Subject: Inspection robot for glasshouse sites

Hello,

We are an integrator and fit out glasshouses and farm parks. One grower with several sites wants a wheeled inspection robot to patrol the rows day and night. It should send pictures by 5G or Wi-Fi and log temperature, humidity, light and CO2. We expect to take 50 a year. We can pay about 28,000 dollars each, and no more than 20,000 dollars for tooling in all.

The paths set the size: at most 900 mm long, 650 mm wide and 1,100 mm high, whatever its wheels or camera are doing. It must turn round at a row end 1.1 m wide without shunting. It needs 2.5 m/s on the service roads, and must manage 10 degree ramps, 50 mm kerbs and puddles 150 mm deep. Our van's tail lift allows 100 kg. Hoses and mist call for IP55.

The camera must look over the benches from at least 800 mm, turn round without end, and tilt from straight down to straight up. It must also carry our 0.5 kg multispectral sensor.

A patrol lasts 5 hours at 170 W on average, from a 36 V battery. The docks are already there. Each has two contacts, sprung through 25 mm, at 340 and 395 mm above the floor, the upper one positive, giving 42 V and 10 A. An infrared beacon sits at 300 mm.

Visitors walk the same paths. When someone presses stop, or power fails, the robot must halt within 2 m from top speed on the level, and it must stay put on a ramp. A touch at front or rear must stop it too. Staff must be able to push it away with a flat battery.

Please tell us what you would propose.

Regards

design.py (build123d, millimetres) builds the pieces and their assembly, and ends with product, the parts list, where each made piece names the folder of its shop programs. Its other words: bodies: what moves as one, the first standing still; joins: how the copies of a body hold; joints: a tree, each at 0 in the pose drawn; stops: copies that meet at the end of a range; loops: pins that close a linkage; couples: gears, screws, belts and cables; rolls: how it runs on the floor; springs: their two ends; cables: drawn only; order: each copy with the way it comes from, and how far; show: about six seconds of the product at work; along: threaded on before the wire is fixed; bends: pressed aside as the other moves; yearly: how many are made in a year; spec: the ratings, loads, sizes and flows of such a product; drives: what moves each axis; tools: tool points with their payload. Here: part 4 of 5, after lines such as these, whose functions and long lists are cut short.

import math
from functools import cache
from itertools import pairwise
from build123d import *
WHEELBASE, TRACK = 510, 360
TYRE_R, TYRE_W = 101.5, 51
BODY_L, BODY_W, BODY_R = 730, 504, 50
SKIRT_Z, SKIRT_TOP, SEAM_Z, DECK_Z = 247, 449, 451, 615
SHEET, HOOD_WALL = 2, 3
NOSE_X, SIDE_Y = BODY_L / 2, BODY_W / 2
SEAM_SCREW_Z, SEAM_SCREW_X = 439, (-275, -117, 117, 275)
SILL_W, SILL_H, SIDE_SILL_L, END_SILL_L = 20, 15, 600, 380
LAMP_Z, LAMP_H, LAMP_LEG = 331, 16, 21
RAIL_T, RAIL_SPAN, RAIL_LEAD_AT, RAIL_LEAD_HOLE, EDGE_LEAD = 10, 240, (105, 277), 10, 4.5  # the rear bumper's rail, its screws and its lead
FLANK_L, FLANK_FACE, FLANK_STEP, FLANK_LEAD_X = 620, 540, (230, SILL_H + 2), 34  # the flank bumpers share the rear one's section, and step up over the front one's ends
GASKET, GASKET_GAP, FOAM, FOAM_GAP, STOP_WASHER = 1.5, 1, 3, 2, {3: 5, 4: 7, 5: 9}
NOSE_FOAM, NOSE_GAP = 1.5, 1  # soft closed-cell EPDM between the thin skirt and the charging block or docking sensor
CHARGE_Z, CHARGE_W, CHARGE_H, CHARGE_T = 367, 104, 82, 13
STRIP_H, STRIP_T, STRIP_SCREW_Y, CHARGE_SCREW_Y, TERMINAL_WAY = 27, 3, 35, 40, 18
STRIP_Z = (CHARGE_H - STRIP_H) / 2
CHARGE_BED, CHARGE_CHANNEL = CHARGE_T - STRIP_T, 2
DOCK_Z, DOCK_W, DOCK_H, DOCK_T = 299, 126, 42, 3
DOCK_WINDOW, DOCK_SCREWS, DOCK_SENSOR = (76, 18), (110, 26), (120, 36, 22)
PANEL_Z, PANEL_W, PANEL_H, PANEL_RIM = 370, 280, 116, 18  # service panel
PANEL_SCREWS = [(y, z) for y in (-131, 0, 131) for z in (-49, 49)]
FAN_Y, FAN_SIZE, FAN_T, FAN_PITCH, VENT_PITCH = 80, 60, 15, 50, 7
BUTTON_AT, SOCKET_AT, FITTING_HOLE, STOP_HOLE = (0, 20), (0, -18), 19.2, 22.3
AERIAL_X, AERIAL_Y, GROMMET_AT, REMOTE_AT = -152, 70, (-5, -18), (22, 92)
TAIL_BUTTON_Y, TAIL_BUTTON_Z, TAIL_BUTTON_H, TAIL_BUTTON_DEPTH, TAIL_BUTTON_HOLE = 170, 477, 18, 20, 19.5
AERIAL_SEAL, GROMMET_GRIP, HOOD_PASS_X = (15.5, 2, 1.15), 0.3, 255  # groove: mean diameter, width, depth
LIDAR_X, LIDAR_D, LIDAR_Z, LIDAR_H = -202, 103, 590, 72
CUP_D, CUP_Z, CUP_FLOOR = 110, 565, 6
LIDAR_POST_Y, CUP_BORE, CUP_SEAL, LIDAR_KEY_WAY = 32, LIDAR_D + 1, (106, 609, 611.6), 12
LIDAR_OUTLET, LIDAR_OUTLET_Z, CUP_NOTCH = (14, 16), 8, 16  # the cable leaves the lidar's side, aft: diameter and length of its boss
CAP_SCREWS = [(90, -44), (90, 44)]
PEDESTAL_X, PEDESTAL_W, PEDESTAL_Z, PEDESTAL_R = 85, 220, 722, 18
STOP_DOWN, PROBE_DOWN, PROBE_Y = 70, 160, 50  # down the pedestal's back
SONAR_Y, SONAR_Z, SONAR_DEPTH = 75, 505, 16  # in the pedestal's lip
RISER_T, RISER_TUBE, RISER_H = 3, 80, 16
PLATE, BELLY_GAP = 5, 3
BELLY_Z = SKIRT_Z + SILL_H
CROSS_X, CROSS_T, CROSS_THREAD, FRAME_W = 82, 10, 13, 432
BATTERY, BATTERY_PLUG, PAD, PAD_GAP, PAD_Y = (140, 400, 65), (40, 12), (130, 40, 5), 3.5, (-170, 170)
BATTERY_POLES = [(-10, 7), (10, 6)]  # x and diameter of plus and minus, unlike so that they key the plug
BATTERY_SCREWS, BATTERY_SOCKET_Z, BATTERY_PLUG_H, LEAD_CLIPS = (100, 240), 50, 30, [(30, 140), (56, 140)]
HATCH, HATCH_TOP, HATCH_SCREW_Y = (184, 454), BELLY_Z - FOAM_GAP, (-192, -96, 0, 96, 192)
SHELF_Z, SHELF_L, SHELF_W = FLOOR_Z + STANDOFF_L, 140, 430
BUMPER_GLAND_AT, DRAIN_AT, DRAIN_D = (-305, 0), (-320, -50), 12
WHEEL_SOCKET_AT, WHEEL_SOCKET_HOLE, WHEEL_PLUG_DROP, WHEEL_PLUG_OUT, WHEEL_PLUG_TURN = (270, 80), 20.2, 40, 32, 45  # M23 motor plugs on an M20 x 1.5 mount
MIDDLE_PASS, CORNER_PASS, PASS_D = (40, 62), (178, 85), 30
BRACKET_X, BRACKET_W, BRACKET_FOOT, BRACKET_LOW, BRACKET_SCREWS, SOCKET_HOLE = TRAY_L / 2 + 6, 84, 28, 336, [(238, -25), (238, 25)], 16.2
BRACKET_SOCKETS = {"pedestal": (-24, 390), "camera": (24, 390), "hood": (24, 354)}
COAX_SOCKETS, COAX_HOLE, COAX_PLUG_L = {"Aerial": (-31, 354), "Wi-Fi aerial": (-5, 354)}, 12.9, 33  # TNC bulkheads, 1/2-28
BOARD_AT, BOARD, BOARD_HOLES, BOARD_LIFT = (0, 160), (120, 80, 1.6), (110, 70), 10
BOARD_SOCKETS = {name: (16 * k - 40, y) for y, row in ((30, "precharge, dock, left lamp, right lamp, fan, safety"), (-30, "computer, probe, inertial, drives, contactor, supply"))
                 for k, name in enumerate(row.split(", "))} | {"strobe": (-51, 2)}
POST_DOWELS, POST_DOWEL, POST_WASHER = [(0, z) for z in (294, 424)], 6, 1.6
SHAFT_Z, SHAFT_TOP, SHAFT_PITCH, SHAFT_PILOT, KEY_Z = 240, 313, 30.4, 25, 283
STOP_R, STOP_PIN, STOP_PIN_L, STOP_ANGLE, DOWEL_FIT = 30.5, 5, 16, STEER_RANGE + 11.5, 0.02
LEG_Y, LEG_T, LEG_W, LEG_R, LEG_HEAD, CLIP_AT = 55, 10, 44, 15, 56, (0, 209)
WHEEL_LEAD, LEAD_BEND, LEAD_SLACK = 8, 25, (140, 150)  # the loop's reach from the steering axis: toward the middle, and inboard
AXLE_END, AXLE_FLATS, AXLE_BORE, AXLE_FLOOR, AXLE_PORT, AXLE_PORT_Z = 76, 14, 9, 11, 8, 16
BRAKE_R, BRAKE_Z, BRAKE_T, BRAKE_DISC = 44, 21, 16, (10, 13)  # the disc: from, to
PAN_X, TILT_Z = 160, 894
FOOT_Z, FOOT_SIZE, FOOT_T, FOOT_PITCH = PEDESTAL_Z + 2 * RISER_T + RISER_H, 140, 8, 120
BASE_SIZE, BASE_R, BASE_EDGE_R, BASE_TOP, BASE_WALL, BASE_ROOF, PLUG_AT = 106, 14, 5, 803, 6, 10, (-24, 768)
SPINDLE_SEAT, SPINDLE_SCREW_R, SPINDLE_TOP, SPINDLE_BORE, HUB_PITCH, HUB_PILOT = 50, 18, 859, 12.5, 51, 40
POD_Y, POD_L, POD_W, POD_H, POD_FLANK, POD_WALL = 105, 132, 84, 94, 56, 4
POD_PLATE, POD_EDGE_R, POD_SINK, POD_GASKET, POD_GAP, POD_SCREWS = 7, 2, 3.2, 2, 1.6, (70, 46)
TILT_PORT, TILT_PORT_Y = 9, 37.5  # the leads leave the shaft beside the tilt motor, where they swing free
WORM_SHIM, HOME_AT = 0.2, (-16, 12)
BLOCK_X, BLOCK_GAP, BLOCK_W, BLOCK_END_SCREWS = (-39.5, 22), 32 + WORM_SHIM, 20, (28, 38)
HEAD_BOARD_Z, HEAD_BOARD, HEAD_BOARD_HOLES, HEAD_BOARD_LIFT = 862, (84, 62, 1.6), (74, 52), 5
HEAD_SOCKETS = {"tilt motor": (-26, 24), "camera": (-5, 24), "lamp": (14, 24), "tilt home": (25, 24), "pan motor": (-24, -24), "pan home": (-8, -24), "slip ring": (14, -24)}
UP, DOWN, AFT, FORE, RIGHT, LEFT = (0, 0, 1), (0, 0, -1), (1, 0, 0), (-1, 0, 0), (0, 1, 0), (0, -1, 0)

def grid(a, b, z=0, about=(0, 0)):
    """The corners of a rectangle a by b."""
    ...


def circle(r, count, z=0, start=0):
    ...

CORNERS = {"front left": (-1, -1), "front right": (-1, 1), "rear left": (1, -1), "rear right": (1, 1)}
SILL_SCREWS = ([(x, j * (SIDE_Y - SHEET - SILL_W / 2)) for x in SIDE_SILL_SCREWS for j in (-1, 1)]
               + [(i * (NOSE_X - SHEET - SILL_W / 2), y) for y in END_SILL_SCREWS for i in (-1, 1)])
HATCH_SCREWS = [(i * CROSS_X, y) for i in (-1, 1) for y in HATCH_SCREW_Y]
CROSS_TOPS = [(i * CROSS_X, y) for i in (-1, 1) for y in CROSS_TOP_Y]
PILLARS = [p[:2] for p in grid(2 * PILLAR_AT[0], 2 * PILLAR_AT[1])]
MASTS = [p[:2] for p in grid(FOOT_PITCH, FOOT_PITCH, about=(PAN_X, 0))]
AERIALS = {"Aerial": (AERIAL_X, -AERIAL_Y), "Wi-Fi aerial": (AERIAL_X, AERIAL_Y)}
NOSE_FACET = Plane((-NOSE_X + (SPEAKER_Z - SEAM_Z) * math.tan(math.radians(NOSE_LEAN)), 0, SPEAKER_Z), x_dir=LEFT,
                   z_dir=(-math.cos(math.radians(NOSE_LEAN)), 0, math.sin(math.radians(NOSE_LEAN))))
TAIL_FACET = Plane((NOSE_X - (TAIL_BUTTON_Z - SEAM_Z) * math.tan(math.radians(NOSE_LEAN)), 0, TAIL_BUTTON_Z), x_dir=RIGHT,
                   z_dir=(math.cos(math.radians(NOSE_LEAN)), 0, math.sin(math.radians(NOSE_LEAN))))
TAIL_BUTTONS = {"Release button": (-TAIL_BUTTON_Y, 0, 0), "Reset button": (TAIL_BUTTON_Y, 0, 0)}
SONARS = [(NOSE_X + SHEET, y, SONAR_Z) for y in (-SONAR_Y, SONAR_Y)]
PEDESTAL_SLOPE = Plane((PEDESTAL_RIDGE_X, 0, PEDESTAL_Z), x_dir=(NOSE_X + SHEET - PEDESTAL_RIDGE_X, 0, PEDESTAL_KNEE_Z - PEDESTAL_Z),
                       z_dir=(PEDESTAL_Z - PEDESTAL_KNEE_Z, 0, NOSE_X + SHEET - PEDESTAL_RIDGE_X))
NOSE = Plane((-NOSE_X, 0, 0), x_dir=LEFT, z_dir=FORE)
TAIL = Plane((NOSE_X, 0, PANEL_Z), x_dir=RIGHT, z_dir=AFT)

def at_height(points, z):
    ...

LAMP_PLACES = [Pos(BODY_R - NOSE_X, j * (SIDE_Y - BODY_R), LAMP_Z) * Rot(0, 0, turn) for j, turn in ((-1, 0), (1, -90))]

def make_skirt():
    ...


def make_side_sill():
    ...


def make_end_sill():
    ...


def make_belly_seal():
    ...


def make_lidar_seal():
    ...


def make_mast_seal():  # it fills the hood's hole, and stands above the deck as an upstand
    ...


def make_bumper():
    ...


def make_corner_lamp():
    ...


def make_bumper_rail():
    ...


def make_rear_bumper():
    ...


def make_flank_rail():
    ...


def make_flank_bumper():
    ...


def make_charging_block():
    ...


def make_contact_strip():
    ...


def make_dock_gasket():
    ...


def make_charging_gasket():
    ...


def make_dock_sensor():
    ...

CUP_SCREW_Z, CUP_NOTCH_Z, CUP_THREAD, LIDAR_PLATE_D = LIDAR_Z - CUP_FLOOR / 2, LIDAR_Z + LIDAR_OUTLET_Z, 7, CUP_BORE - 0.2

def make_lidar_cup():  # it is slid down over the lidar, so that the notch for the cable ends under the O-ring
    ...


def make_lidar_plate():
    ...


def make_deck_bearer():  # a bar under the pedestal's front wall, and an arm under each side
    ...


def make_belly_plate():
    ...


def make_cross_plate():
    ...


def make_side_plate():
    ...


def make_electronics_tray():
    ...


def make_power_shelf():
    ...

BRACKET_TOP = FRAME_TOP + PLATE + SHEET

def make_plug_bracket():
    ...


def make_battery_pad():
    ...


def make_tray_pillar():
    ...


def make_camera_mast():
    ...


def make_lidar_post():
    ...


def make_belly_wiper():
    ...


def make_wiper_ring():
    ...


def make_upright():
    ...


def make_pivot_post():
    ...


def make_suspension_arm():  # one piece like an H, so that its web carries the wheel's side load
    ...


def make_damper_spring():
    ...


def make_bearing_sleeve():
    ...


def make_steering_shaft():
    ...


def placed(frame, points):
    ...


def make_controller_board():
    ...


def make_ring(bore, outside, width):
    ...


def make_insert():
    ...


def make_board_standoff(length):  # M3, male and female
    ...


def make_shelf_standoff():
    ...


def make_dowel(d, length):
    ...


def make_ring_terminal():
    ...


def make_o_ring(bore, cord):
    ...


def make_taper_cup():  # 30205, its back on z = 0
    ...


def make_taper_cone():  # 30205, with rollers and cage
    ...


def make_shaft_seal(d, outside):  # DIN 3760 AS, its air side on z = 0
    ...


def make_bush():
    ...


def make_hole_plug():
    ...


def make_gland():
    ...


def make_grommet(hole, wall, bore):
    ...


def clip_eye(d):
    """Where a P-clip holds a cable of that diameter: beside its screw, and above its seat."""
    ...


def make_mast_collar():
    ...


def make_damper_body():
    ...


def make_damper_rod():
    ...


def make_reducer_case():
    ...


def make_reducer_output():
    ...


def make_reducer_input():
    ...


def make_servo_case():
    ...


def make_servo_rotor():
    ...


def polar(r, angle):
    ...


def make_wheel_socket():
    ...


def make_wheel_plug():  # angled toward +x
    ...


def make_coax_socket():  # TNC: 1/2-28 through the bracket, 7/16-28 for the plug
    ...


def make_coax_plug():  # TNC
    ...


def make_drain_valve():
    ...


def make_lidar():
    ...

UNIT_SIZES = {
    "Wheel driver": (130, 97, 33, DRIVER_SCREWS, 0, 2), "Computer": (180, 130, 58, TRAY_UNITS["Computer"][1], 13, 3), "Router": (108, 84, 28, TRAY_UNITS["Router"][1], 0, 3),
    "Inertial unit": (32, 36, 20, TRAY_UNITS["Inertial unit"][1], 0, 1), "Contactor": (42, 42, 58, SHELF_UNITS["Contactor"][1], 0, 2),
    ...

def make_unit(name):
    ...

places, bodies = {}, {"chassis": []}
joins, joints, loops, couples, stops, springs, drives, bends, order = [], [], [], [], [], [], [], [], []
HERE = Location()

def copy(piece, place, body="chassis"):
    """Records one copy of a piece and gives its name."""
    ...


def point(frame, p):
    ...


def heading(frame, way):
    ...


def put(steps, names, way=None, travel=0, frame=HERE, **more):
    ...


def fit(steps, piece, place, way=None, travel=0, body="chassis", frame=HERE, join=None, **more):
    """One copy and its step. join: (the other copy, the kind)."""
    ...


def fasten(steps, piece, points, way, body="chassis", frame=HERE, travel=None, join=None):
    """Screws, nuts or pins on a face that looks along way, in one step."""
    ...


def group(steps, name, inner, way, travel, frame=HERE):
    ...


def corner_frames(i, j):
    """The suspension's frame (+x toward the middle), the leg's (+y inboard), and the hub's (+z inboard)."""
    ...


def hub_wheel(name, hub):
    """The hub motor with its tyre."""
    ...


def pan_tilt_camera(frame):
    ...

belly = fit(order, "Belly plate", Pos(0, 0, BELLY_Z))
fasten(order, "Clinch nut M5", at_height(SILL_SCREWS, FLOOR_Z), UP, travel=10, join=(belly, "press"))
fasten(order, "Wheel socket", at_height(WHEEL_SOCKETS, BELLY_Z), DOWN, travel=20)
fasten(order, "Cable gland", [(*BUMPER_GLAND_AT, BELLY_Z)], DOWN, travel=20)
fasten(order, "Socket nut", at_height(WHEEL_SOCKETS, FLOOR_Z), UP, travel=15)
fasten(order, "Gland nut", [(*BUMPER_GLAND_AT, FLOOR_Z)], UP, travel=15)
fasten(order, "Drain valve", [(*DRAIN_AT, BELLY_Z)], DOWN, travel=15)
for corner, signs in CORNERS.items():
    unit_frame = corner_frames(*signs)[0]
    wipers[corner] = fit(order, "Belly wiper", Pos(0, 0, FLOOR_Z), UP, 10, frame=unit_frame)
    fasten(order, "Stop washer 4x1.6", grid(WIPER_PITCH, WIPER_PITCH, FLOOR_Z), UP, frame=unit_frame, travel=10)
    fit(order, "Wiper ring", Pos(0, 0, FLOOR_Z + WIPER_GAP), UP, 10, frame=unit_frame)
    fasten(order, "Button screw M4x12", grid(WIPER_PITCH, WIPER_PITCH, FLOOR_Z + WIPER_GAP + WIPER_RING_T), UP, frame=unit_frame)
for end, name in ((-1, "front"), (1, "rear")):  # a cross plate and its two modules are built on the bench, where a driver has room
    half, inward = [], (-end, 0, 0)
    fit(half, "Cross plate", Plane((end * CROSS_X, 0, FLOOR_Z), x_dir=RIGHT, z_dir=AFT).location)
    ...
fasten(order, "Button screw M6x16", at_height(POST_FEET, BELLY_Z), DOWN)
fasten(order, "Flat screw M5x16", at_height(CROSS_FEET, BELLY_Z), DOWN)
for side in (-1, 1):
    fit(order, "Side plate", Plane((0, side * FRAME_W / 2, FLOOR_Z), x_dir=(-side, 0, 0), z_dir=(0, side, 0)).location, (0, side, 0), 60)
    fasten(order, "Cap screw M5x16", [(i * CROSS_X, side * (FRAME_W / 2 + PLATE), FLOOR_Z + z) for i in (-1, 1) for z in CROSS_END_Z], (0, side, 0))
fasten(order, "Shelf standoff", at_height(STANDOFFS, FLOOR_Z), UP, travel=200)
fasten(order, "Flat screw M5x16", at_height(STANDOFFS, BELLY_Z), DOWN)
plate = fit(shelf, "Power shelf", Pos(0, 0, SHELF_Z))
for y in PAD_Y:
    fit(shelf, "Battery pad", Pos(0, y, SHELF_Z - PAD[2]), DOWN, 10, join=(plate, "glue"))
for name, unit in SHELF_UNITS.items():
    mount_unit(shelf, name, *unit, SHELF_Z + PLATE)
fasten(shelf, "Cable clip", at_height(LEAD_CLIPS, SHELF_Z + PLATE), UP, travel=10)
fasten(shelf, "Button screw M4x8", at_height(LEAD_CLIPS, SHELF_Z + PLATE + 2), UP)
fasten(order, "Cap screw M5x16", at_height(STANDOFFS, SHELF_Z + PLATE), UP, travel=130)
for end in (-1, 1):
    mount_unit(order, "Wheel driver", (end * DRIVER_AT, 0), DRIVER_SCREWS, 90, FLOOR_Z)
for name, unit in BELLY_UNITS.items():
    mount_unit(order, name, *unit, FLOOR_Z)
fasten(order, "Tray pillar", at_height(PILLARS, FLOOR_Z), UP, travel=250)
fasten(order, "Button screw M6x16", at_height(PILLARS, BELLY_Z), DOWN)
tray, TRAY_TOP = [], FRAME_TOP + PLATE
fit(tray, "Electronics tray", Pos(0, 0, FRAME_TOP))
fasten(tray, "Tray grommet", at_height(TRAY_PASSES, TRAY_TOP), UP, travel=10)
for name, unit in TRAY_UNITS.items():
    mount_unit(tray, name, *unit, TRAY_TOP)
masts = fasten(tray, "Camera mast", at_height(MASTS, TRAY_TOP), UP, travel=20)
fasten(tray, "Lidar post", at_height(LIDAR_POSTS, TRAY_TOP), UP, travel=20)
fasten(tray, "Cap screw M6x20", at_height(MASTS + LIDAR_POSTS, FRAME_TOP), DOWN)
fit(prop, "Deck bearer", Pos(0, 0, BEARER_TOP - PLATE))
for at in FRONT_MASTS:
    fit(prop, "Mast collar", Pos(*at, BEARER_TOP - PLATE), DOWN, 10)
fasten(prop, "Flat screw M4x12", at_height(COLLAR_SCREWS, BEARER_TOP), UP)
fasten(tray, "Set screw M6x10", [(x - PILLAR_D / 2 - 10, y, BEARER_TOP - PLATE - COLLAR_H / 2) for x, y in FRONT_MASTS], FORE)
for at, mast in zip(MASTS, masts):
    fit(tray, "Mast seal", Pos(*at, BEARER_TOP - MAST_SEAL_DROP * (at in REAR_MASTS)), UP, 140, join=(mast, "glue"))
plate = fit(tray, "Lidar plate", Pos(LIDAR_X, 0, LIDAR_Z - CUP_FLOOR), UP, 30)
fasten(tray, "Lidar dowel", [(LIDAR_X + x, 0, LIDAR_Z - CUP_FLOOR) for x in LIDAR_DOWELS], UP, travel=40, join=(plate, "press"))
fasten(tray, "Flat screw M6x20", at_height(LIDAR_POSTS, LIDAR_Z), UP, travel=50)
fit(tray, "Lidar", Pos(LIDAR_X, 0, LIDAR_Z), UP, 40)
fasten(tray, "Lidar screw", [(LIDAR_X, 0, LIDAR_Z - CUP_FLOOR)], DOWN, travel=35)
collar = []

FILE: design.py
cup = fit(collar, "Lidar cup", Pos(LIDAR_X, 0, 0))
fit(collar, "Lidar seal", HERE, UP, 60, join=(cup, "glue"))
fit(collar, "Lidar O-ring", Pos(LIDAR_X, 0, sum(CUP_SEAL[1:]) / 2), UP, 15)
group(tray, "lidar cup with its seals", collar, UP, 110)
for side in (-1, 1):
    fasten(tray, "Cap screw M3x8", [(LIDAR_X, side * CUP_D / 2, CUP_SCREW_Z)], (0, side, 0))
bay = []
fit(bay, "Plug bracket", HERE)
fasten(bay, "Round socket", [(BRACKET_X, *at) for at in BRACKET_SOCKETS.values()], AFT, travel=15)
fasten(bay, "Lock nut M16", [(BRACKET_X - SHEET, *at) for at in BRACKET_SOCKETS.values()], FORE, travel=15)
fasten(bay, "Coax socket", [(BRACKET_X, *at) for at in COAX_SOCKETS.values()], AFT, travel=15)
fasten(bay, "Coax nut", [(BRACKET_X - SHEET, *at) for at in COAX_SOCKETS.values()], FORE, travel=15)
group(tray, "plug bracket", bay, AFT, 40)
fasten(tray, "Cap screw M4x8", at_height(BRACKET_SCREWS, BRACKET_TOP), UP)
fasten(tray, "Board standoff M3x10", grid(*BOARD_HOLES, TRAY_TOP, BOARD_AT), UP)
fit(tray, "Controller board", Pos(*BOARD_AT, TRAY_TOP + BOARD_LIFT), UP, 20)
fasten(tray, "Cap screw M3x6", grid(*BOARD_HOLES, TRAY_TOP + BOARD_LIFT + BOARD[2], BOARD_AT), UP)
group(order, "electronics tray", tray, UP, 100)
fasten(order, "Cap screw M5x16", at_height(CROSS_TOPS, TRAY_TOP), UP, travel=80)
fasten(order, "Cap screw M6x20", at_height(PILLARS, TRAY_TOP), UP, travel=80)

# Skirt, raised from below, and its fittings
fit(order, "Belly seal", Pos(0, 0, BELLY_Z), DOWN, 50, join=(belly, "glue"))
apron = []
skirt = fit(apron, "Skirt", HERE)
for side in (-1, 1):  # stitch welded, TIG
    fit(apron, "Side sill", Pos(0, side * (SIDE_Y - SHEET - SILL_W / 2), SKIRT_Z), DOWN, 25, join=(skirt, "weld"))
    fit(apron, "End sill", Pos(side * (NOSE_X - SHEET - SILL_W / 2), 0, SKIRT_Z) * Rot(0, 0, 90), DOWN, 25, join=(skirt, "weld"))
fasten(apron, "Lead grommet", [(NOSE_X, *RAIL_LEAD_AT)], AFT, travel=10)
put(apron, [copy(piece, Pos(NOSE_X, 0, SKIRT_Z)) for piece in ("Bumper rail", "Rear bumper")], AFT, 20)
fasten(apron, "Cap screw M6x30", [(NOSE_X - SHEET - SILL_W, y, SKIRT_Z + SILL_H / 2) for y in (-RAIL_SPAN / 2, RAIL_SPAN / 2)], FORE)
for side in (-1, 1):
    fasten(apron, "Lead grommet", [(side * FLANK_LEAD_X, side * SIDE_Y, RAIL_LEAD_AT[1])], (0, side, 0), travel=10)
    put(apron, [copy(piece, Pos(0, side * SIDE_Y, SKIRT_Z) * Rot(0, 0, 90 * side)) for piece in ("Flank rail", "Flank bumper")], (0, side, 0), 20)
    fasten(apron, "Cap screw M6x30", [(x, side * (SIDE_Y - SHEET - SILL_W), SKIRT_Z + SILL_H / 2) for x in (-RAIL_SPAN / 2, RAIL_SPAN / 2)], (0, -side, 0))
fit(apron, "Bumper", Pos(0, 0, SKIRT_Z), FORE, 160, join=(skirt, "glue"))
group(order, "skirt", apron, DOWN, 240)
fasten(order, "Cap screw M5x25", at_height(SILL_SCREWS, SKIRT_Z), DOWN)
for place in LAMP_PLACES:
    fit(order, "Corner lamp", place, join=(skirt, "glue"), path=[heading(place, (4, 4, 0)), [0, 0, 220]])
nose, charger = NOSE.location * Pos(0, CHARGE_Z, NOSE_GAP), []
insulator, mounts = fit(charger, "Charging block", HERE, frame=nose), [(x, 0, 0) for x in (-CHARGE_SCREW_Y, CHARGE_SCREW_Y)]
fasten(charger, "Brass insert", mounts, DOWN, frame=nose, travel=12, join=(insulator, "press"))  # melted in
for z in (-STRIP_Z, STRIP_Z):
    fit(charger, "Contact strip", Pos(0, z, CHARGE_BED), UP, 10, frame=nose)
    fit(charger, "Ring terminal", Pos(-STRIP_SCREW_Y, z, 0) * Rot(180, 0, 0), DOWN, 10, frame=nose)
    fasten(charger, "Washer M4", [(STRIP_SCREW_Y, z, 0)], DOWN, frame=nose, travel=10)
fasten(charger, "Flat screw M4x20", grid(2 * STRIP_SCREW_Y, 2 * STRIP_Z, CHARGE_T), UP, frame=nose)
fasten(charger, "Wave washer M4", grid(2 * STRIP_SCREW_Y, 2 * STRIP_Z, -0.8), DOWN, frame=nose, travel=10)
fasten(charger, "Lock nut M4", grid(2 * STRIP_SCREW_Y, 2 * STRIP_Z, -1.3), DOWN, frame=nose, travel=10)
fit(charger, "Charging gasket", Pos(0, 0, -NOSE_FOAM), DOWN, 15, frame=nose)
fasten(charger, "Stop washer 5x1", mounts, DOWN, frame=nose, travel=10)
group(order, "charging block", charger, FORE, 25)
fasten(order, "Button screw M5x8", at_height(mounts, -NOSE_GAP - SHEET), DOWN, frame=nose)
dock = NOSE.location * Pos(0, DOCK_Z, 0)
eye, behind = [], dock * Pos(0, 0, -NOSE_GAP - SHEET)
fit(eye, "Docking sensor", HERE, frame=behind)
fit(eye, "Dock gasket", HERE, UP, 10, frame=behind)
fasten(eye, "Stop washer 3x1", grid(*DOCK_SCREWS), UP, frame=behind, travel=10)
order.append({"group": "docking sensor", "steps": eye})
put(order, "@docking sensor", path=[[18, 0, 0], [0, 0, 220]])
fit(order, "Dock bezel", HERE, UP, 20, frame=dock)
fasten(order, "Button screw M3x12", grid(*DOCK_SCREWS, DOCK_T), UP, frame=dock)
tail, hatch = TAIL.location, []
fasten(order, "Rivet nut M4", at_height(PANEL_SCREWS, 0), UP, frame=tail, travel=15, join=(skirt, "crimp"))
fit(order, "Panel gasket", HERE, UP, 10, frame=tail)
fasten(order, "Stop washer 4x1.2", at_height(PANEL_SCREWS, FOAM_GAP - 1.2), UP, frame=tail, travel=10)  # on the rivet nuts' flanges
PANEL_FACE, FAN_BACK = FOAM_GAP + SHEET, -FAN_T
panel = fit(hatch, "Service panel", Pos(0, 0, FOAM_GAP), frame=tail)
for y in (-FAN_Y, FAN_Y):
    fit(hatch, "Filter mat", Pos(y, 0, FOAM_GAP - FOAM), DOWN, 10, frame=tail, join=(panel, "glue"))
fasten(hatch, "Stop washer 4x2", grid(FAN_PITCH, FAN_PITCH, FOAM_GAP, (FAN_Y, 0)), DOWN, frame=tail, travel=10)
fit(hatch, "Fan", Pos(FAN_Y, 0, FAN_BACK), DOWN, 10, frame=tail)
fasten(hatch, "Button screw M4x25", grid(FAN_PITCH, FAN_PITCH, PANEL_FACE, (FAN_Y, 0)), UP, frame=tail)
fasten(hatch, "Lock nut M4", grid(FAN_PITCH, FAN_PITCH, FAN_BACK, (FAN_Y, 0)), DOWN, frame=tail, travel=15)
for piece, at in (("Power button", BUTTON_AT), ("Charging socket", SOCKET_AT)):
    fit(hatch, piece, Pos(*at, PANEL_FACE), UP, 40, frame=tail)
    fasten(hatch, "Panel nut M19", [(*at, FOAM_GAP)], DOWN, frame=tail, travel=35)

# Legs and wheels
tyres = []
for corner, signs in CORNERS.items():
    _, leg_frame, hub_frame = corner_frames(*signs)
    carrier, on_leg = [], dict(body=f"{corner} leg", frame=leg_frame)
    leg = fit(carrier, "Leg", HERE, **on_leg)
    fit(carrier, "Stop pin", Pos(0, STOP_R, SHAFT_Z - STOP_PIN_L / 2), UP, 15, **on_leg, join=(leg, "press"))
    fit(carrier, "Lead clip", Plane((CLIP_AT[0], LEG_Y + LEG_T, CLIP_AT[1]), x_dir=UP, z_dir=RIGHT).location, RIGHT, 10, **on_leg)
    fasten(carrier, "Button screw M4x8", [(CLIP_AT[0], LEG_Y + LEG_T + 2, CLIP_AT[1])], RIGHT, **on_leg)
    group(order, f"{corner} leg with its pin", carrier, DOWN, 40)
    fasten(order, "Button screw M6x16", grid(SHAFT_PITCH, SHAFT_PITCH, SHAFT_Z - LEG_T), DOWN, **on_leg)
    motor, tyre = hub_wheel(corner, hub_frame)
    group(order, f"{corner} hub wheel", motor, DOWN, 140, leg_frame)
    fit(order, "Axle washer", Pos(0, 0, LEG_Y + LEG_T), UP, 20, f"{corner} leg", hub_frame)
    fit(order, "Axle nut", Pos(0, 0, LEG_Y + LEG_T + 1.3), UP, 20, f"{corner} leg", hub_frame)
    outlet = [-sign * part for sign, part in zip(signs, polar(1, math.radians(WHEEL_PLUG_TURN)))]
    fit(order, "Wheel plug", Plane((signs[0] * WHEEL_SOCKET_AT[0], signs[1] * WHEEL_SOCKET_AT[1], BELLY_Z), x_dir=outlet, z_dir=DOWN).location, DOWN, 15)
    tyres.append([f"{corner} wheel", tyre])

lid = []
hood = fit(lid, "Hood", HERE)
fit(lid, "Seam seal", Pos(0, 0, SEAM_Z - FOAM), DOWN, 10, join=(hood, "glue"))
TABS = ([("Side tab", Pos(x, j * (SIDE_Y - SHEET), 0) * Rot(0, 0, 90 * j)) for j in (-1, 1) for x in SEAM_SCREW_X]
        + [("End tab", Pos(i * (NOSE_X - SHEET), 0, 0) * Rot(0, 0, 90 - 90 * i)) for i in (-1, 1)])
for piece, place in TABS:
    tab = fit(lid, piece, HERE, DOWN, 50, frame=place, join=(hood, "glue"))
    fasten(lid, "Clinch nut M4", [(-SHEET, 0, SEAM_SCREW_Z)], FORE, frame=place, travel=10, join=(tab, "press"))
fit(lid, "Nose ring", HERE, UP, 10, frame=NOSE_FACET.location, join=(hood, "glue"))
fit(lid, "Speaker", Pos(0, 0, -HOOD_WALL), DOWN, 30, frame=NOSE_FACET.location, join=(hood, "glue"))
fit(lid, "Lidar cap", Pos(LIDAR_X, 0, DECK_Z), UP, 20)
for piece, lift in (("Sealing washer", 0), ("Tapping screw", 2)):
    fasten(lid, piece, [(LIDAR_X + x, y, DECK_Z - HOOD_WALL - lift) for x, y in CAP_SCREWS], DOWN, travel=20)
for piece, at in AERIALS.items():
    whip = []
    fit(whip, piece, Pos(*at, DECK_Z))
    fit(whip, "Aerial O-ring", Pos(*at, DECK_Z + AERIAL_SEAL[2] / 2), DOWN, 15)
    group(lid, f"{piece} with its O-ring", whip, UP, 20)
fasten(lid, "Aerial washer", at_height(AERIALS.values(), DECK_Z - HOOD_WALL), DOWN, travel=15)
fasten(lid, "Aerial nut", at_height(AERIALS.values(), DECK_Z - HOOD_WALL - 2), DOWN, travel=15)
for piece, at in TAIL_BUTTONS.items():
    fit(lid, piece, Pos(at), UP, 30, frame=TAIL_FACET.location)
fasten(lid, "Panel nut M19", at_height(TAIL_BUTTONS.values(), -HOOD_WALL), DOWN, frame=TAIL_FACET.location, travel=25)
fit(lid, "Deck grommet", Pos(*GROMMET_AT, DECK_Z), UP, 10)
group(order, "hood", lid, UP, 300)
for piece, place in TABS:
    fasten(order, "Button screw M4x8", [(SHEET, 0, SEAM_SCREW_Z)], AFT, frame=place)

# Pedestal, riser and camera
fit(order, "Pedestal seal", HERE, UP, 280, join=(hood, "glue"))
stand, slope = [], PEDESTAL_SLOPE.location
wall = fit(stand, "Pedestal wall", HERE)
fit(stand, "Pedestal back", HERE, UP, 280, join=(wall, "weld"))  # TIG, ground flush
button = [copy(piece, slope * Pos(STOP_DOWN, 0, 0)) for piece in ("Stop button", "Stop button head")]
put(stand, button, UP, 20, slope)
fasten(stand, "Panel nut M22", [(STOP_DOWN, 0, -SHEET)], DOWN, frame=slope, travel=20)
fit(stand, "Stop contacts", Pos(STOP_DOWN, 0, 0), DOWN, 15, frame=slope)
for piece, y in (("Climate probe", PROBE_Y), ("Warning strobe", -PROBE_Y)):
    fit(stand, piece, Pos(PROBE_DOWN, y, 0), UP, 20, frame=slope)
    fasten(stand, "Panel nut M19", [(PROBE_DOWN, y, -SHEET)], DOWN, frame=slope, travel=15)
fasten(stand, "Ultrasonic sensor", SONARS, AFT, travel=25)
fasten(stand, "Panel nut M19", [(x - SHEET, y, z) for x, y, z in SONARS], FORE, travel=20)
group(order, "pedestal", stand, UP, 280)
riser = []
foot = fit(riser, "Riser plate", Pos(PAN_X, 0, PEDESTAL_Z))
neck = fit(riser, "Riser tube", Pos(PAN_X, 0, PEDESTAL_Z + RISER_T), UP, 20, join=(foot, "weld"))
fit(riser, "Riser plate", Pos(PAN_X, 0, FOOT_Z - RISER_T), UP, 20, join=(neck, "weld"))
group(order, "riser", riser, UP, 20)
for x, y in MASTS:
    fit(order, "Riser spacer", Pos(x, y, PEDESTAL_Z + RISER_T), RIGHT if y > 0 else LEFT, 20)
group(order, "pan and tilt camera", pan_tilt_camera(Pos(PAN_X, 0, 0)), UP, 30)
fasten(order, "Cap screw M6x45", at_height(MASTS, FOOT_Z + FOOT_T), UP)

# The leads of hood, pedestal and camera are plugged in through the service opening, each plug coded to its socket; then the panel shuts it
fasten(order, "Round plug", [(BRACKET_X, *at) for at in BRACKET_SOCKETS.values()], AFT, travel=120)
fasten(order, "Coax plug", [(BRACKET_X, *at) for at in COAX_SOCKETS.values()], AFT, travel=120)
group(order, "service panel", hatch, AFT, 45)
fasten(order, "Button screw M4x12", at_height(PANEL_SCREWS, PANEL_FACE), UP, frame=tail)

# Battery: it goes in last, from below, screwed to its hatch, and is plugged in while it still hangs 120 low
pack = []
door = fit(pack, "Battery hatch", Pos(0, 0, HATCH_TOP - PLATE))
fit(pack, "Hatch gasket", Pos(0, 0, HATCH_TOP), UP, 10, join=(door, "glue"))
fasten(pack, "Stop washer 5x2", at_height(HATCH_SCREWS, HATCH_TOP), UP, travel=10)
for y in PAD_Y:
    fit(pack, "Battery pad", Pos(0, y, HATCH_TOP), UP, 10, join=(door, "glue"))
fasten(pack, "Battery spacer", grid(*BATTERY_SCREWS, HATCH_TOP), UP, travel=10)
battery = fit(pack, "Battery", Pos(0, 0, HATCH_TOP + PAD_GAP), UP, 20)
fasten(pack, "Button screw M5x16", grid(*BATTERY_SCREWS, HATCH_TOP - PLATE), DOWN)
fit(pack, "Battery plug", Pos(0, (BATTERY[1] + BATTERY_PLUG[1]) / 2, HATCH_TOP + PAD_GAP + BATTERY_SOCKET_Z), UP, 20, join=(battery, "press"))
group(order, "battery on its hatch", pack, DOWN, 120)
fasten(order, "Button screw M5x20", at_height(HATCH_SCREWS, HATCH_TOP - PLATE), DOWN)

# The hand transmitter only lies on the deck; it is taken off for a patrol
remote = [copy("Hand transmitter", Pos(*REMOTE_AT, DECK_Z)), *[copy("Transmitter stick", Pos(REMOTE_AT[0], REMOTE_AT[1] + y, DECK_Z + 32)) for y in (-46, 46)]]
put(order, remote, UP, 80)
joins.append([remote[0], hood, "rests"])



def cable(d, finish, *corners, bend=0, body="chassis"):
    """A cable along straight runs with rounded corners. A corner is a point, or (body, point)."""
    bodies_at = [c[0] if isinstance(c[0], str) else body for c in corners]
    points = [Vector(c[1] if isinstance(c[0], str) else c) for c in corners]
    runs = [b - a for a, b in zip(points, points[1:])]
    wanted = [0, *((bend or 3.5 * d) * math.tan(math.radians(a.get_angle(b)) / 2) for a, b in zip(runs, runs[1:])), 0]
    room = [min(1, 0.98 * run.length / (a + b + 1e-9)) for run, a, b in zip(runs, wanted, wanted[1:])]
    setbacks = [w * min(room[max(k - 1, 0):k + 1]) for k, w in enumerate(wanted)]
    through = [[bodies_at[k + end], [round(v, 2) for v in points[k + end] + run.normalized() * setbacks[k + end] * (1 - 2 * end)], [round(v, 3) for v in run.normalized()]]
               for k, run in enumerate(runs) for end in (0, 1)]
    cables.append({"d": d, "finish": finish, "through": through})

def terminal(unit, k, side, n=0):
    length, width, *_, count = UNIT_SIZES[unit]
    return point(places[unit][n], ((k + 0.5 - count / 2) * length / count, side * (width / 2 + 5), 18))


def socket(name):
    return point(places["Controller board"][0], (*BOARD_SOCKETS[name], BOARD[2]))


def onto(end, z):
    """Down onto a terminal from that height."""
    return (end[0], end[1], z), end


def jumper(d, finish, a, b, z, *via):
    cable(d, finish, *onto(a, z)[::-1], *at_height(via, z), *onto(b, z))


def riser(at, off, low, high):
    """Up through one of the tray's grommets."""
    return [(at[0] + off[0], at[1] + off[1], z) for z in (low, high)]


def bay_plug(name, out=0):
    """Down past the tray's rear edge into a plug on the bracket."""
    y, z = BRACKET_SOCKETS[name]
    return [(290, y, 490), (BRACKET_X + 74 + out, y, 450), (BRACKET_X + 74 + out, y, z), (BRACKET_X + 50, y, z)]


def bay_socket(name):
    """Forward out of a socket on the bracket."""
    return [(BRACKET_X - out, *BRACKET_SOCKETS[name]) for out in (10, 40)]


def head_socket(name):
    x, y, z = point(places["Head board"][0], (*HEAD_SOCKETS[name], HEAD_BOARD[2]))
    return (x - 15, y, z), (x, y, z)


def on_pan(*points, body="camera head"):
    return [(body, (PAN_X + x, y, z)) for x, y, z in points]


# Rails
#   36 V battery, 26 Ah, 80 A peak: plug > main fuse 80 A > contactor > bus bar, 10 mm2 in abrasion sleeve; the minus goes straight to the bus bar.
#     The precharge relay bridges the contactor with 22 ohms (1.9 A) for a second before it closes.
#     Bus bar, 50 A fuses > two dual wheel drivers (6 mm2) > four hub motors, 15 A, 30 A for 10 s, each by a 30 A plug at the belly
#       and one 8 mm flexing cable: three thin-wall phase cores of 2.5 mm2, and eleven cores of 0.25 mm2 for brake, Hall sensors and encoder.
#     The brake chopper on the front driver's terminals burns what the battery can't take: 1.5 ohms from 44 V on, 1.3 kW.
#     Bus bar, 20 A fuses > four steering servos with their own drivers and multi-turn absolute encoders (2.5 mm2, 11 A each).
#   36 V control, 15 A: main fuse > fuse block, whose relay the power button works > both converters.
#   Charging, 42 V 10 A: strips and rear socket each have a fuse and a diode of their own in the fuse block, so that the bare strips are always dead.
#   19 V 5 A: converter > computer, which feeds speaker and radio receiver and reaches the router by Ethernet, the controller board by CAN and the head board by RS-485.
#   12 V 10 A: converter > router (lidar by Ethernet with 12 V in the cable), controller board, brake release, and by a 4 A fuse in the fuse block the camera (2.8 A).
#     Router > 50 ohm coax > a TNC bulkhead on the bracket for each aerial, 5G and Wi-Fi.
#     Controller board > safety relay, corner lamps, warning strobe, fan; it switches the minus of the contactor's and the precharge relay's coils.
#     Camera socket > slip ring (three ways a pole, Ethernet, RS-485) > head board > two steppers (1.5 A), two home switches, infrared lamp, zoom camera and wiper.
#   CAN, 500 kbit/s: one line from the controller board (120 ohms) through both wheel drivers and the four servos (120 ohms in the last);
#     computer, docking sensor, climate probe, both ultrasonic sensors and inertial unit hang on stubs under 1.5 m.
#   Stop: both contacts of the button, the 8k2 loops of all four bumpers, the reset button and the contactor's mirror contact go to the safety relay, past the computer.
#     Its contacts carry the plus of both coils, the drivers' enable and the four brakes (24 V 0.5 A from the drivers' brake outputs).
#     Button, bumper or any loss of power so cut all eight drives at once, and springs shut the brakes: 4 x 8 N m, against 15 N m on 10 degrees.
#   Back-off: after a bump, the reset button or the board's BACK line (program or transmitter) closes the relay once for 3 s with only the bumper that was hit muted.
#     The relay's limit outputs then bar the way in which the wheels last turned, and the drivers hold 0.1 m/s. With the bumper free it resets; else it drops again.
#     The stop button is never muted, and only the reset button clears it.
#   Brake release, 24 V 2 A from its own cells: while the release button is held it feeds all four brakes through diodes at the drivers' brake terminals,
#     with the stop pressed, a fuse blown or the battery flat or out. The robot can then be pushed, and the brakes shut when the hand lets go.
#   Limits set in the drivers, with 50 ms until the brakes bite:
#     0.2 g in bends and on speeding up or slowing down, so 3 m/s only on a radius of 4.6 m or more;
#     2 m/s down ramps, set by the map before the ramp begins and held to its foot: 1.5 m to a stop on 10 degrees;
#     ahead 0.1 m/s with something in the lidar's near field and at the dock: 8.4 to a stop, of the bumper's 10 before the charging strips; steps at 0.5 m/s;
#     astern 0.5 m/s, and 0.2 m/s with an ultrasonic echo within 1.5 m: 24 to a stop down 10 degrees, of the rear bumper's 25;
#     with the wheels across 8 N m, and 1 m/s by the transmitter but 0.1 m/s on patrol: 8.4 to a stop, of the flank bumpers' 16.5 before the tyres.
cables = []
RED, BLACK, GREY, BLUE = "red plastic", "black rubber", "#8d8f92 rubber", "blue plastic"
FRONT_PASS, REAR_PASS, LEFT_PASS, REAR_LEFT_PASS = (-CORNER_PASS[0], CORNER_PASS[1]), CORNER_PASS, (MIDDLE_PASS[0], -MIDDLE_PASS[1]), (CORNER_PASS[0], -CORNER_PASS[1])


def battery_lead(k):
    """From its pole of the plug in a loop of 130 spare, and through a clip on the shelf."""
    x, y, z = point(places["Battery plug"][0], (BATTERY_POLES[k][0], 0, 0))
    beside, above = clip_eye(6)
    clip_x, clip_z = LEAD_CLIPS[k][0] - beside, SHELF_Z + PLATE + above
    return [(x, y, z), (x, y, 432), (clip_x, 166, 432), (clip_x, 166, clip_z), (clip_x, 116, clip_z)]


cable(6, RED, *battery_lead(0), (45, 85, 376), *onto(terminal("Main fuse", 1, 1), 376))
cable(6, BLACK, *battery_lead(1), (70, 92, 364), (274, 66, 364), (274, 62, 320), *onto(terminal("Bus bar", 5, -1), 320))
jumper(6, RED, terminal("Main fuse", 0, 1), terminal("Contactor", 0, -1), 395, (285, 66), (10, 80))
cable(6, RED, *onto(terminal("Contactor", 0, 1), 404)[::-1], (60, 70, 404), (262, 54, 385), (262, 54, 326), *onto(terminal("Bus bar", 4, -1), 326))
for k, side in ((0, 1), (1, -1)):
    jumper(2.5, RED, terminal("Precharge relay", k, 1), terminal("Contactor", 0, side), 378)
jumper(4, RED, terminal("Main fuse", 0, -1), terminal("Fuse block", 3, -1), 318)
jumper(4, BLACK, terminal("Bus bar", 1, -1), terminal("Fuse block", 2, -1), 312)
jumper(4, BLACK, terminal("Fuse block", 0, 1), terminal("Converter 12 V", 0, 1), 388, (50, -60))
jumper(4, BLACK, terminal("Fuse block", 1, 1), terminal("Converter 19 V", 0, 1), 394, (60, -95))
jumper(7, BLACK, terminal("Wheel driver", 1, -1), terminal("Bus bar", 3, 1), 388)
jumper(7, BLACK, terminal("Wheel driver", 1, 1, 1), terminal("Bus bar", 2, 1), 335)
jumper(5, BLACK, terminal("Brake chopper", 0, -1), terminal("Wheel driver", 1, -1), 338)
for n, end in enumerate((-1, 1)):  # enable and brake circuit
    jumper(3, RED, terminal("Safety relay", 3 * n, -1), terminal("Wheel driver", 0, end, n), 384, (end * 70, -28))
jumper(3, RED, terminal("Safety relay", 1, 1), terminal("Contactor", 1, 1), 400)
for (corner, (i, j)), plug in zip(CORNERS.items(), places["Wheel plug"]):
    unit_frame, leg_frame, hub_frame = corner_frames(i, j)
    leg, knuckle, inlet, way = f"{corner} leg", f"{corner} upright", (i * WHEEL_SOCKET_AT[0], j * WHEEL_SOCKET_AT[1]), (i * CORNER_PASS[0], j * CORNER_PASS[1])
    beside, above = clip_eye(WHEEL_LEAD)
    clip_y, clip_z, plug_z, middle = LEG_Y + LEG_T + above, CLIP_AT[1] - beside, BELLY_Z - WHEEL_PLUG_DROP, i * j  # middle: the way to the robot's middle along the leg's x
    loop = [(0, AXLE_PORT_Z + 8, TYRE_R), (0, AXLE_END + 35, TYRE_R), (-48 * middle, 84, 150), (-48 * middle, clip_y, clip_z), (25 * middle, clip_y, clip_z)]
    # Some 340 hang free between clip and plug: at either lock no bend is tighter than R27, and the loop stays off the tyre
    slack = placed(leg_frame, [(LEAD_SLACK[0] * middle, y, plug_z) for y in (clip_y, LEAD_SLACK[1])])
    reach = (LEAD_SLACK[1] + WHEEL_SOCKET_AT[1] - TRACK / 2) / math.sin(math.radians(WHEEL_PLUG_TURN))
    into_plug = placed(plug, [(out, 0, WHEEL_PLUG_DROP) for out in (reach, WHEEL_PLUG_OUT)])
    cable(WHEEL_LEAD, GREY, *[(leg, point(leg_frame, p)) for p in loop], *slack, *into_plug, bend=LEAD_BEND)
    cable(WHEEL_LEAD, GREY, (*inlet, BELLY_Z + 10), (*inlet, 325), *onto(terminal("Wheel driver", j > 0, -i, i > 0), 325))
    port = [(0, 0, AXLE_PORT_Z + 8), (0, 0, AXLE_PORT_Z)]
    for x, y, _ in circle(1.5, 3, start=180):  # the phase cores
        cable(2.6, RED, *placed(hub_frame, [(x, y, AXLE_PORT_Z + 9), (x, y, AXLE_PORT_Z + x), (22, y, AXLE_PORT_Z + x), (32, 2 * y, 19)]), bend=7.8, body=leg)
    cable(1.5, BLUE, *placed(hub_frame, [*port, (20, 0, AXLE_PORT_Z), (16.3, 16.3, 14), (16.3, 16.3, -8), (5, 24, -8)]), body=leg)
    cable(1.5, BLACK, *placed(hub_frame, [*port, (22, 0, AXLE_PORT_Z), (22, 0, BRAKE_Z)]), body=leg)
    cable(7, BLACK, (knuckle, point(unit_frame, (42, 0, 481))), (knuckle, point(unit_frame, (70, 0, 481))), (way[0], j * 150, 530), *riser(way, (0, 6 * j), 530, 404),
          *[(x, j * 92, 412) for x in (-60, 130) if i < 0], *onto(terminal("Bus bar", 2.5 + j * (2 + i / 2), 1), 404))
SERVO_PORTS = {corner: [(f"{corner} upright", point(corner_frames(*CORNERS[corner])[0], p)) for p in ((42, 10, 481), (76, 10, 481), (76, 10, 520))]
               for corner in ("rear right", "front right", "front left", "rear left")}
cable(3, BLUE, *onto(socket("drives"), 504)[::-1], *riser(MIDDLE_PASS, (0, -6), 504, 413), (-60, -30, 413), *onto(terminal("Wheel driver", 0, -1), 413))
jumper(3, BLUE, terminal("Wheel driver", 0, -1), terminal("Wheel driver", 0, 1, 1), 408)
cable(3, BLUE, *onto(terminal("Wheel driver", 0, 1, 1), 432)[::-1], *riser(REAR_PASS, (8, 0), 432, 520), *SERVO_PORTS["rear right"][::-1])
for a, b in pairwise(SERVO_PORTS.values()):
    cable(3, BLUE, *a, *b[::-1])
cable(4, BLACK, *onto(terminal("Converter 19 V", 0, -1), 410)[::-1], *riser(LEFT_PASS, (-4, 0), 410, 500), *onto(terminal("Computer", 0, -1), 500))
cable(4, BLACK, *onto(terminal("Converter 12 V", 0, -1), 400)[::-1], *riser(LEFT_PASS, (4, 0), 400, 495), *onto(terminal("Router", 2, 1), 495))
cable(4, BLACK, *onto(terminal("Converter 12 V", 0, -1), 418)[::-1], *riser(MIDDLE_PASS, (6, 0), 418, 492), *onto(socket("supply"), 492))
cable(4, RED, *onto(terminal("Contactor", 1, -1), 414)[::-1], *riser(MIDDLE_PASS, (0, 6), 414, 498), *onto(socket("contactor"), 498))
cable(3, RED, *onto(terminal("Precharge relay", 1, -1), 422)[::-1], *riser(MIDDLE_PASS, (-6, 3), 422, 510), *onto(socket("precharge"), 510))
jumper(4, RED, terminal("Safety relay", 3, 1), socket("safety"), 514)  # straight up through the middle grommet
jumper(3, BLUE, terminal("Inertial unit", 0, 1), socket("inertial"), 490)
jumper(3, BLACK, terminal("Radio receiver", 0, 1), terminal("Computer", 0, 1), 520)
jumper(4, BLUE, terminal("Computer", 2, -1), socket("computer"), 524)
jumper(5, BLUE, terminal("Computer", 1, -1), terminal("Router", 0, 1), 526)
OUTLET_X = LIDAR_X + LIDAR_D / 2 + LIDAR_OUTLET[1]
cable(7, BLACK, (OUTLET_X, 0, CUP_NOTCH_Z), (OUTLET_X + 30, 0, CUP_NOTCH_Z), (OUTLET_X + 30, 0, 535), *onto(terminal("Router", 0, -1), 535))

# Hood: each aerial has its own coax, and speaker and buttons share a plug
for (piece, at), k, off in zip(AERIALS.items(), (2, 1), ((-6, -3), (2, -6))):
    y, z = COAX_SOCKETS[piece]
    cable(5, BLACK, (*at, DECK_Z - 10), (*at, 575), (60, y, 575), (200, y, 545), (312, y, 465), (312, y, z), (BRACKET_X + COAX_PLUG_L, y, z))
    cable(5, BLACK, (BRACKET_X - 10, y, z), (BRACKET_X - 45, y, z), *riser(REAR_LEFT_PASS, off, 390, 540), (130, -104, 540), *onto(terminal("Router", k, -1), 540))
cable(3, BLACK, *placed(NOSE_FACET.location, [(0, 0, -19), (0, 0, -40)]), (-235, -60, 530), (-140, -56, 560), (60, 20, 585), (200, 36, 560), *bay_plug("hood", 14))
cable(3, BLACK, *bay_socket("hood"), *riser(REAR_LEFT_PASS, (-5, 7), 390, 540), (130, -100, 540), *onto(terminal("Computer", 1, 1), 540))
for y, _, _ in TAIL_BUTTONS.values():
    cable(3, RED, *placed(TAIL_FACET.location, [(y, 0, -TAIL_BUTTON_DEPTH - out) for out in (0, 20)]), (322, y / 2, 464), *bay_plug("hood", 14)[1:])
cable(3, RED, *bay_socket("hood"), (150, 34, 388), (60, 34, 388), *onto(terminal("Safety relay", 2, -1), 388))

# Brake release: its button, its charging lead, and a lead to each driver's brake terminals
cable(3, RED, *bay_socket("hood"), *riser(REAR_PASS, (3, 8), 400, 522), *onto(terminal("Brake release", 2, 1), 522))
cable(3, BLACK, *onto(terminal("Converter 12 V", 0, -1), 426)[::-1], *riser(LEFT_PASS, (0, 7), 426, 505), (80, -20, 505), *onto(terminal("Brake release", 0, -1), 505))
cable(3, RED, *onto(terminal("Brake release", 1, 1), 516)[::-1], *riser(REAR_PASS, (-3, 8), 516, 360), *onto(terminal("Wheel driver", 0, 1, 1), 360))
cable(3, RED, *onto(terminal("Brake release", 0, 1), 520)[::-1], (100, 40, 520), *riser(MIDDLE_PASS, (6, -7), 520, 402), (-60, -34, 402), *onto(terminal("Wheel driver", 0, -1), 402))

# Flanks: each bumper's lead rises behind the skirt and passes the side plate's window
for side, k, z in ((-1, 0, 392), (1, 3, 386)):
    cable(EDGE_LEAD, BLACK, (side * FLANK_LEAD_X, side * (SIDE_Y + RAIL_T), RAIL_LEAD_AT[1]), (side * FLANK_LEAD_X, side * 236, RAIL_LEAD_AT[1]),
          (side * FLANK_LEAD_X, side * 236, z), *onto(terminal("Safety relay", k, side), z))

# Nose and tail
cable(EDGE_LEAD, BLACK, (NOSE_X + RAIL_T, *RAIL_LEAD_AT), (322, *RAIL_LEAD_AT), (306, 100, 340), (240, 50, 380), (60, 28, 394), *onto(terminal("Safety relay", 1, -1), 394))
cable(EDGE_LEAD, BLACK, (-NOSE_X, RAIL_SPAN / 2, SKIRT_Z + SILL_H / 2), (-325, RAIL_SPAN / 2, SKIRT_Z + SILL_H / 2), (-310, 50, 220), *riser(BUMPER_GLAND_AT, (0, 0), 220, 340),
      (-120, 58, 392), *onto(terminal("Safety relay", 0, 1), 392))
cable(4, BLACK, (DOCK_SENSOR[2] + NOSE_GAP + SHEET - NOSE_X, 30, DOCK_Z), (-300, 30, DOCK_Z), *riser(FRONT_PASS, (7, -2), 395, 524), *onto(socket("dock"), 524))
for j, name in ((-1, "left lamp"), (1, "right lamp")):
    cable(3, BLACK, *[(5 - NOSE_X, j * (SIDE_Y - BODY_R - LAMP_LEG - out), LAMP_Z) for out in (4, 50)], (-300, j * 55, 350),
          *riser(FRONT_PASS, (2.5 * j, -7), 412, 533 + 2 * j), *onto(socket(name), 533 + 2 * j))
for lug, finish, k in zip(places["Ring terminal"], (BLACK, RED), (0, 1)):
    z = 376 + 4 * k
    cable(3.5, finish, *placed(lug, [(12, 0, 2.3), (35, 0, 2.3), (35, 0, 60)]), (-120, -80, z), (120, -80, z), *onto(terminal("Fuse block", k, -1), z))
for at, depth, d, k in ((BUTTON_AT, 28, 4, 3), (SOCKET_AT, 18, 6, 2)):  # long enough to lay the panel aside
    cable(d, BLACK, *placed(TAIL.location, [(*at, PANEL_FACE - depth), (*at, -45), (0, -50, -45), (-110, -50, -45), (-110, -50, -73)]), *onto(terminal("Fuse block", k, 1), PANEL_Z - 50))
cable(3, BLACK, *placed(TAIL.location, [(FAN_Y, 0, FAN_BACK), (FAN_Y, 0, -50)]), (225, 65, 400), *riser(REAR_PASS, (0, -6), 410, 500), *onto(socket("fan"), 500))

# Pedestal: stop button, probe and strobe share a plug, and the ultrasonic sensors the probe's four poles
cable(4, RED, *placed(PEDESTAL_SLOPE.location, [(STOP_DOWN, 0, -47), (STOP_DOWN, 0, -65)]), *riser((HOOD_PASS_X, 0), (-5, 0), 600, 535), *bay_plug("pedestal"))
cable(4, RED, *bay_socket("pedestal"), (120, 40, 398), *onto(terminal("Safety relay", 2, 1), 398))
for name, j, z in (("probe", 1, 540), ("strobe", -1, 548)):
    cable(4, BLACK, *placed(PEDESTAL_SLOPE.location, [(PROBE_DOWN, j * PROBE_Y, depth) for depth in (-10, -35)]), (280, j * 25, 595),
          *riser((HOOD_PASS_X, 0), (4, 5 * j), 595, 535), *bay_plug("pedestal"))
    cable(4, BLACK, *bay_socket("pedestal"), *riser(REAR_PASS, (-7, 3 * j), 410, z), (130, 100, z), *onto(socket(name), z))
for x, y, z in SONARS:
    cable(3, BLACK, (x - SONAR_DEPTH, y, z), (x - SONAR_DEPTH - 14, y, z), (298, y / 2, 556), (270, y / 7, 600), *riser((HOOD_PASS_X, 0), (-2, y / 8), 600, 535), *bay_plug("pedestal"))

# Camera
INLET_X, TIE_AT = PAN_X - BASE_SIZE / 2, (-2, PLUG_AT[0], 762)
CAMERA_LOOP = [(INLET_X - 52, *PLUG_AT), (7, *PLUG_AT), (-20, PLUG_AT[0], 750), (-52, -22, 692), (*GROMMET_AT, 645), (*GROMMET_AT, 550)]
cable(8, BLACK, *CAMERA_LOOP, (170, 20, 550), *bay_plug("camera"), bend=45)
for d, off, to in ((5, 6, terminal("Router", 1, 1)), (3, 1, terminal("Computer", 2, 1))):
    cable(d, BLUE, *bay_socket("camera"), *riser(REAR_LEFT_PASS, (off, 4), 415, 530), (130, -96, 530), *onto(to, 530))
cable(4, BLACK, *onto(terminal("Converter 12 V", 0, -1), 372)[::-1], (60, -100, 384), (280, -56, 384), (280, -56, 326), *onto(terminal("Fuse block", 4, -1), 326))
cable(4, BLACK, *onto(terminal("Fuse block", 4, 1), 322)[::-1], (205, 0, 322), (205, 10, 390), *bay_socket("camera")[::-1])
cable(4, BLACK, (INLET_X + 10, *PLUG_AT), (PAN_X - 25, *PLUG_AT), (PAN_X, 0, PLUG_AT[1]), (PAN_X, 0, SPINDLE_TOP - 26))
for d, name, points in (
        (3, "slip ring", [(0, 0, SPINDLE_TOP + 6), (0, 0, 877), (34, -8, 877)]), (3, "pan motor", [(BLOCK_X[0] + 28, 16, 870), (34, 16, 870)]),
        (3, "tilt motor", [(22, 20, 902.5), (22, 20, 886)]), (1.5, "pan home", [(-27, HOME_AT[1] - 4, 833), (-30, -30, 833), (34, -30, 833)]),
        (1.5, "tilt home", [(27, -34, TILT_Z + HOME_AT[1] - 4), (27, -34, 888)])):
    cable(d, BLACK, *on_pan(*points), *head_socket(name), body="camera head")
for j, name, to in ((1, "camera", POD_Y - 25), (-1, "lamp", 22 - POD_Y)):  # each hangs in a loop, for the tilt's range
    port_y, low = TILT_PORT_Y + 1.6 * j, 863 - 2 * j
    inside = on_pan((0, to, TILT_Z), (0, port_y, TILT_Z), (18, port_y, TILT_Z), body="camera pods")
    _, y, z = head_socket(name)[0]
    cable(3, BLUE, *inside, *on_pan((30, port_y, 915), (44, port_y, 905), (40, port_y, low), (21, y, low), (21, y, z)), *head_socket(name), body="camera head")
for finish, off in ((RED, -1.4), (BLACK, 0), (BLUE, 1.4)):  # the wiper's motor and angle leads join the camera's cable at its plug
    cable(1.2, finish, *on_pan((-POD_L / 2 - POD_GAP + 26, POD_Y + off, 860), (52, POD_Y + off, 860), (52, POD_Y + off, 882), (52, POD_Y - 31, 888 + off),
                               (10, POD_Y - 31, 888 + off), (10, POD_Y - 25, 888 + off), body="camera pods"))

fit(order, "Cable tie", Plane(TIE_AT, x_dir=(-2, 0, 3), z_dir=(3, 0, 2)).location, in_place="tied")


if __name__ == "__main__":
    assembly = Compound(children=[
        *[at * make_belly_plate() for at in places["Belly plate"]],  # Belly plate
        *[at * make_gland() for at in places["Cable gland"]],  # Cable gland
        *[at * make_wheel_socket() for at in places["Wheel socket"]],  # Wheel socket
        *[at * make_wheel_plug() for at in places["Wheel plug"]],  # Wheel plug
        *[at * make_drain_valve() for at in places["Drain valve"]],  # Drain valve
        *[at * make_belly_wiper() for at in places["Belly wiper"]],  # Belly wiper
        *[at * make_ring(4.2, STOP_WASHER[4], 1.6) for at in places["Stop washer 4x1.6"]],  # Stop washer 4x1.6
        *[at * make_wiper_ring() for at in places["Wiper ring"]],  # Wiper ring
        *[at * make_bearing_sleeve() for at in places["Bearing sleeve"]],  # Bearing sleeve
        *[at * make_dowel(STOP_PIN, STOP_PIN_L) for at in places["Stop pin"]],  # Stop pin
        *[at * make_taper_cup() for at in places["Taper bearing cup"]],  # Taper bearing cup
        *[at * make_taper_cone() for at in places["Taper bearing cone"]],  # Taper bearing cone
        *[at * make_shaft_seal(35, 52) for at in places["Steering seal"]],  # Steering seal
        *[at * make_steering_shaft() for at in places["Steering shaft"]],  # Steering shaft
        *[at * make_hole_plug() for at in places["Shaft plug"]],  # Shaft plug
        *[at * make_upright() for at in places["Upright"]],  # Upright
        *[at * make_reducer_case() for at in places["Reducer case"]],  # Reducer case
        *[at * make_reducer_output() for at in places["Reducer output"]],  # Reducer output
        *[at * make_reducer_input() for at in places["Reducer input"]],  # Reducer input
        *[at * make_servo_case() for at in places["Servo case"]],  # Servo case
        *[at * make_servo_rotor() for at in places["Servo rotor"]],  # Servo rotor
        *[at * make_damper_body() for at in places["Damper body"]],  # Damper body
        *[at * make_damper_rod() for at in places["Damper rod"]],  # Damper rod
        *[at * make_damper_spring() for at in places["Damper spring"]],  # Damper spring
        *[at * make_ring(28, 40, 4) for at in places["Spring collar"]],  # Spring collar
        *[at * make_suspension_arm() for at in places["Suspension arm"]],  # Suspension arm
        *[at * make_bush() for at in places["Flanged bush"]],  # Flanged bush
        *[at * make_pivot_post() for at in places["Pivot post"]],  # Pivot post
        *[at * make_dowel(POST_DOWEL, 2 * CROSS_T) for at in places["Post dowel"]],  # Post dowel
        *[at * make_ring(6.4, 12, POST_WASHER) for at in places["Washer M6"]],  # Washer M6
        *[at * make_cross_plate() for at in places["Cross plate"]],  # Cross plate
        *[at * make_side_plate() for at in places["Side plate"]],  # Side plate
        *[at * make_shelf_standoff() for at in places["Shelf standoff"]],  # Shelf standoff
        *[at * make_power_shelf() for at in places["Power shelf"]],  # Power shelf
        *[at * make_battery_pad() for at in places["Battery pad"]],  # Battery pad
        *[at * make_unit("Contactor") for at in places["Contactor"]],  # Contactor
        *[at * make_unit("Precharge relay") for at in places["Precharge relay"]],  # Precharge relay
        *[at * make_unit("Safety relay") for at in places["Safety relay"]],  # Safety relay
        *[at * make_unit("Brake chopper") for at in places["Brake chopper"]],  # Brake chopper
        *[at * make_unit("Bus bar") for at in places["Bus bar"]],  # Bus bar
        *[at * make_unit("Converter 12 V") for at in places["Converter 12 V"]],  # Converter 12 V
        *[at * make_unit("Converter 19 V") for at in places["Converter 19 V"]],  # Converter 19 V
        *[at * make_unit("Wheel driver") for at in places["Wheel driver"]],  # Wheel driver
        *[at * make_unit("Main fuse") for at in places["Main fuse"]],  # Main fuse
        *[at * make_unit("Fuse block") for at in places["Fuse block"]],  # Fuse block
        *[at * make_tray_pillar() for at in places["Tray pillar"]],  # Tray pillar
        *[at * make_electronics_tray() for at in places["Electronics tray"]],  # Electronics tray
        *[at * make_grommet(PASS_D, PLATE, 25) for at in places["Tray grommet"]],  # Tray grommet
        *[at * make_unit("Computer") for at in places["Computer"]],  # Computer
        *[at * make_unit("Router") for at in places["Router"]],  # Router
        *[at * make_unit("Inertial unit") for at in places["Inertial unit"]],  # Inertial unit
        *[at * make_unit("Radio receiver") for at in places["Radio receiver"]],  # Radio receiver
        *[at * make_unit("Brake release") for at in places["Brake release"]],  # Brake release
        *[at * make_camera_mast() for at in places["Camera mast"]],  # Camera mast
        *[at * make_deck_bearer() for at in places["Deck bearer"]],  # Deck bearer
        *[at * make_mast_collar() for at in places["Mast collar"]],  # Mast collar
        *[at * make_mast_seal() for at in places["Mast seal"]],  # Mast seal
        *[at * make_lidar_post() for at in places["Lidar post"]],  # Lidar post
        *[at * make_lidar_plate() for at in places["Lidar plate"]],  # Lidar plate
        *[at * make_lidar_cup() for at in places["Lidar cup"]],  # Lidar cup
        *[at * make_lidar_seal() for at in places["Lidar seal"]],  # Lidar seal
        *[at * make_o_ring(102, 2) for at in places["Lidar O-ring"]],  # Lidar O-ring
        *[at * make_dowel(4, 10) for at in places["Lidar dowel"]],  # Lidar dowel
        *[at * make_lidar() for at in places["Lidar"]],  # Lidar
        *[at * make_plug_bracket() for at in places["Plug bracket"]],  # Plug bracket
        *[at * make_coax_socket() for at in places["Coax socket"]],  # Coax socket
        *[at * make_coax_plug() for at in places["Coax plug"]],  # Coax plug
        *[at * make_board_standoff(10) for at in places["Board standoff M3x10"]],  # Board standoff M3x10
        *[at * make_controller_board() for at in places["Controller board"]],  # Controller board
        *[at * make_belly_seal() for at in places["Belly seal"]],  # Belly seal
        *[at * make_skirt() for at in places["Skirt"]],  # Skirt
        *[at * make_side_sill() for at in places["Side sill"]],  # Side sill
        *[at * make_end_sill() for at in places["End sill"]],  # End sill
        *[at * make_bumper_rail() for at in places["Bumper rail"]],  # Bumper rail
        *[at * make_rear_bumper() for at in places["Rear bumper"]],  # Rear bumper
        *[at * make_flank_rail() for at in places["Flank rail"]],  # Flank rail
        *[at * make_flank_bumper() for at in places["Flank bumper"]],  # Flank bumper
        *[at * make_grommet(RAIL_LEAD_HOLE + 2 * GROMMET_GRIP, SHEET, EDGE_LEAD - 2 * GROMMET_GRIP) for at in places["Lead grommet"]],  # Lead grommet
        *[at * make_bumper() for at in places["Bumper"]],  # Bumper
        *[at * make_corner_lamp() for at in places["Corner lamp"]],  # Corner lamp
        *[at * make_charging_block() for at in places["Charging block"]],  # Charging block
        *[at * make_insert() for at in places["Brass insert"]],  # Brass insert
        *[at * make_contact_strip() for at in places["Contact strip"]],  # Contact strip
        *[at * make_ring_terminal() for at in places["Ring terminal"]],  # Ring terminal
        *[at * make_ring(4.3, 9, 0.8) for at in places["Washer M4"]],  # Washer M4
        *[at * make_ring(4.3, 9, 0.5) for at in places["Wave washer M4"]],  # Wave washer M4
        *[at * make_charging_gasket() for at in places["Charging gasket"]],  # Charging gasket
        *[at * make_ring(5.2, STOP_WASHER[5], NOSE_GAP) for at in places["Stop washer 5x1"]],  # Stop washer 5x1
        *[at * make_dock_sensor() for at in places["Docking sensor"]],  # Docking sensor
        *[at * make_dock_gasket() for at in places["Dock gasket"]],  # Dock gasket
        *[at * make_ring(3.2, STOP_WASHER[3], NOSE_GAP) for at in places["Stop washer 3x1"]],  # Stop washer 3x1
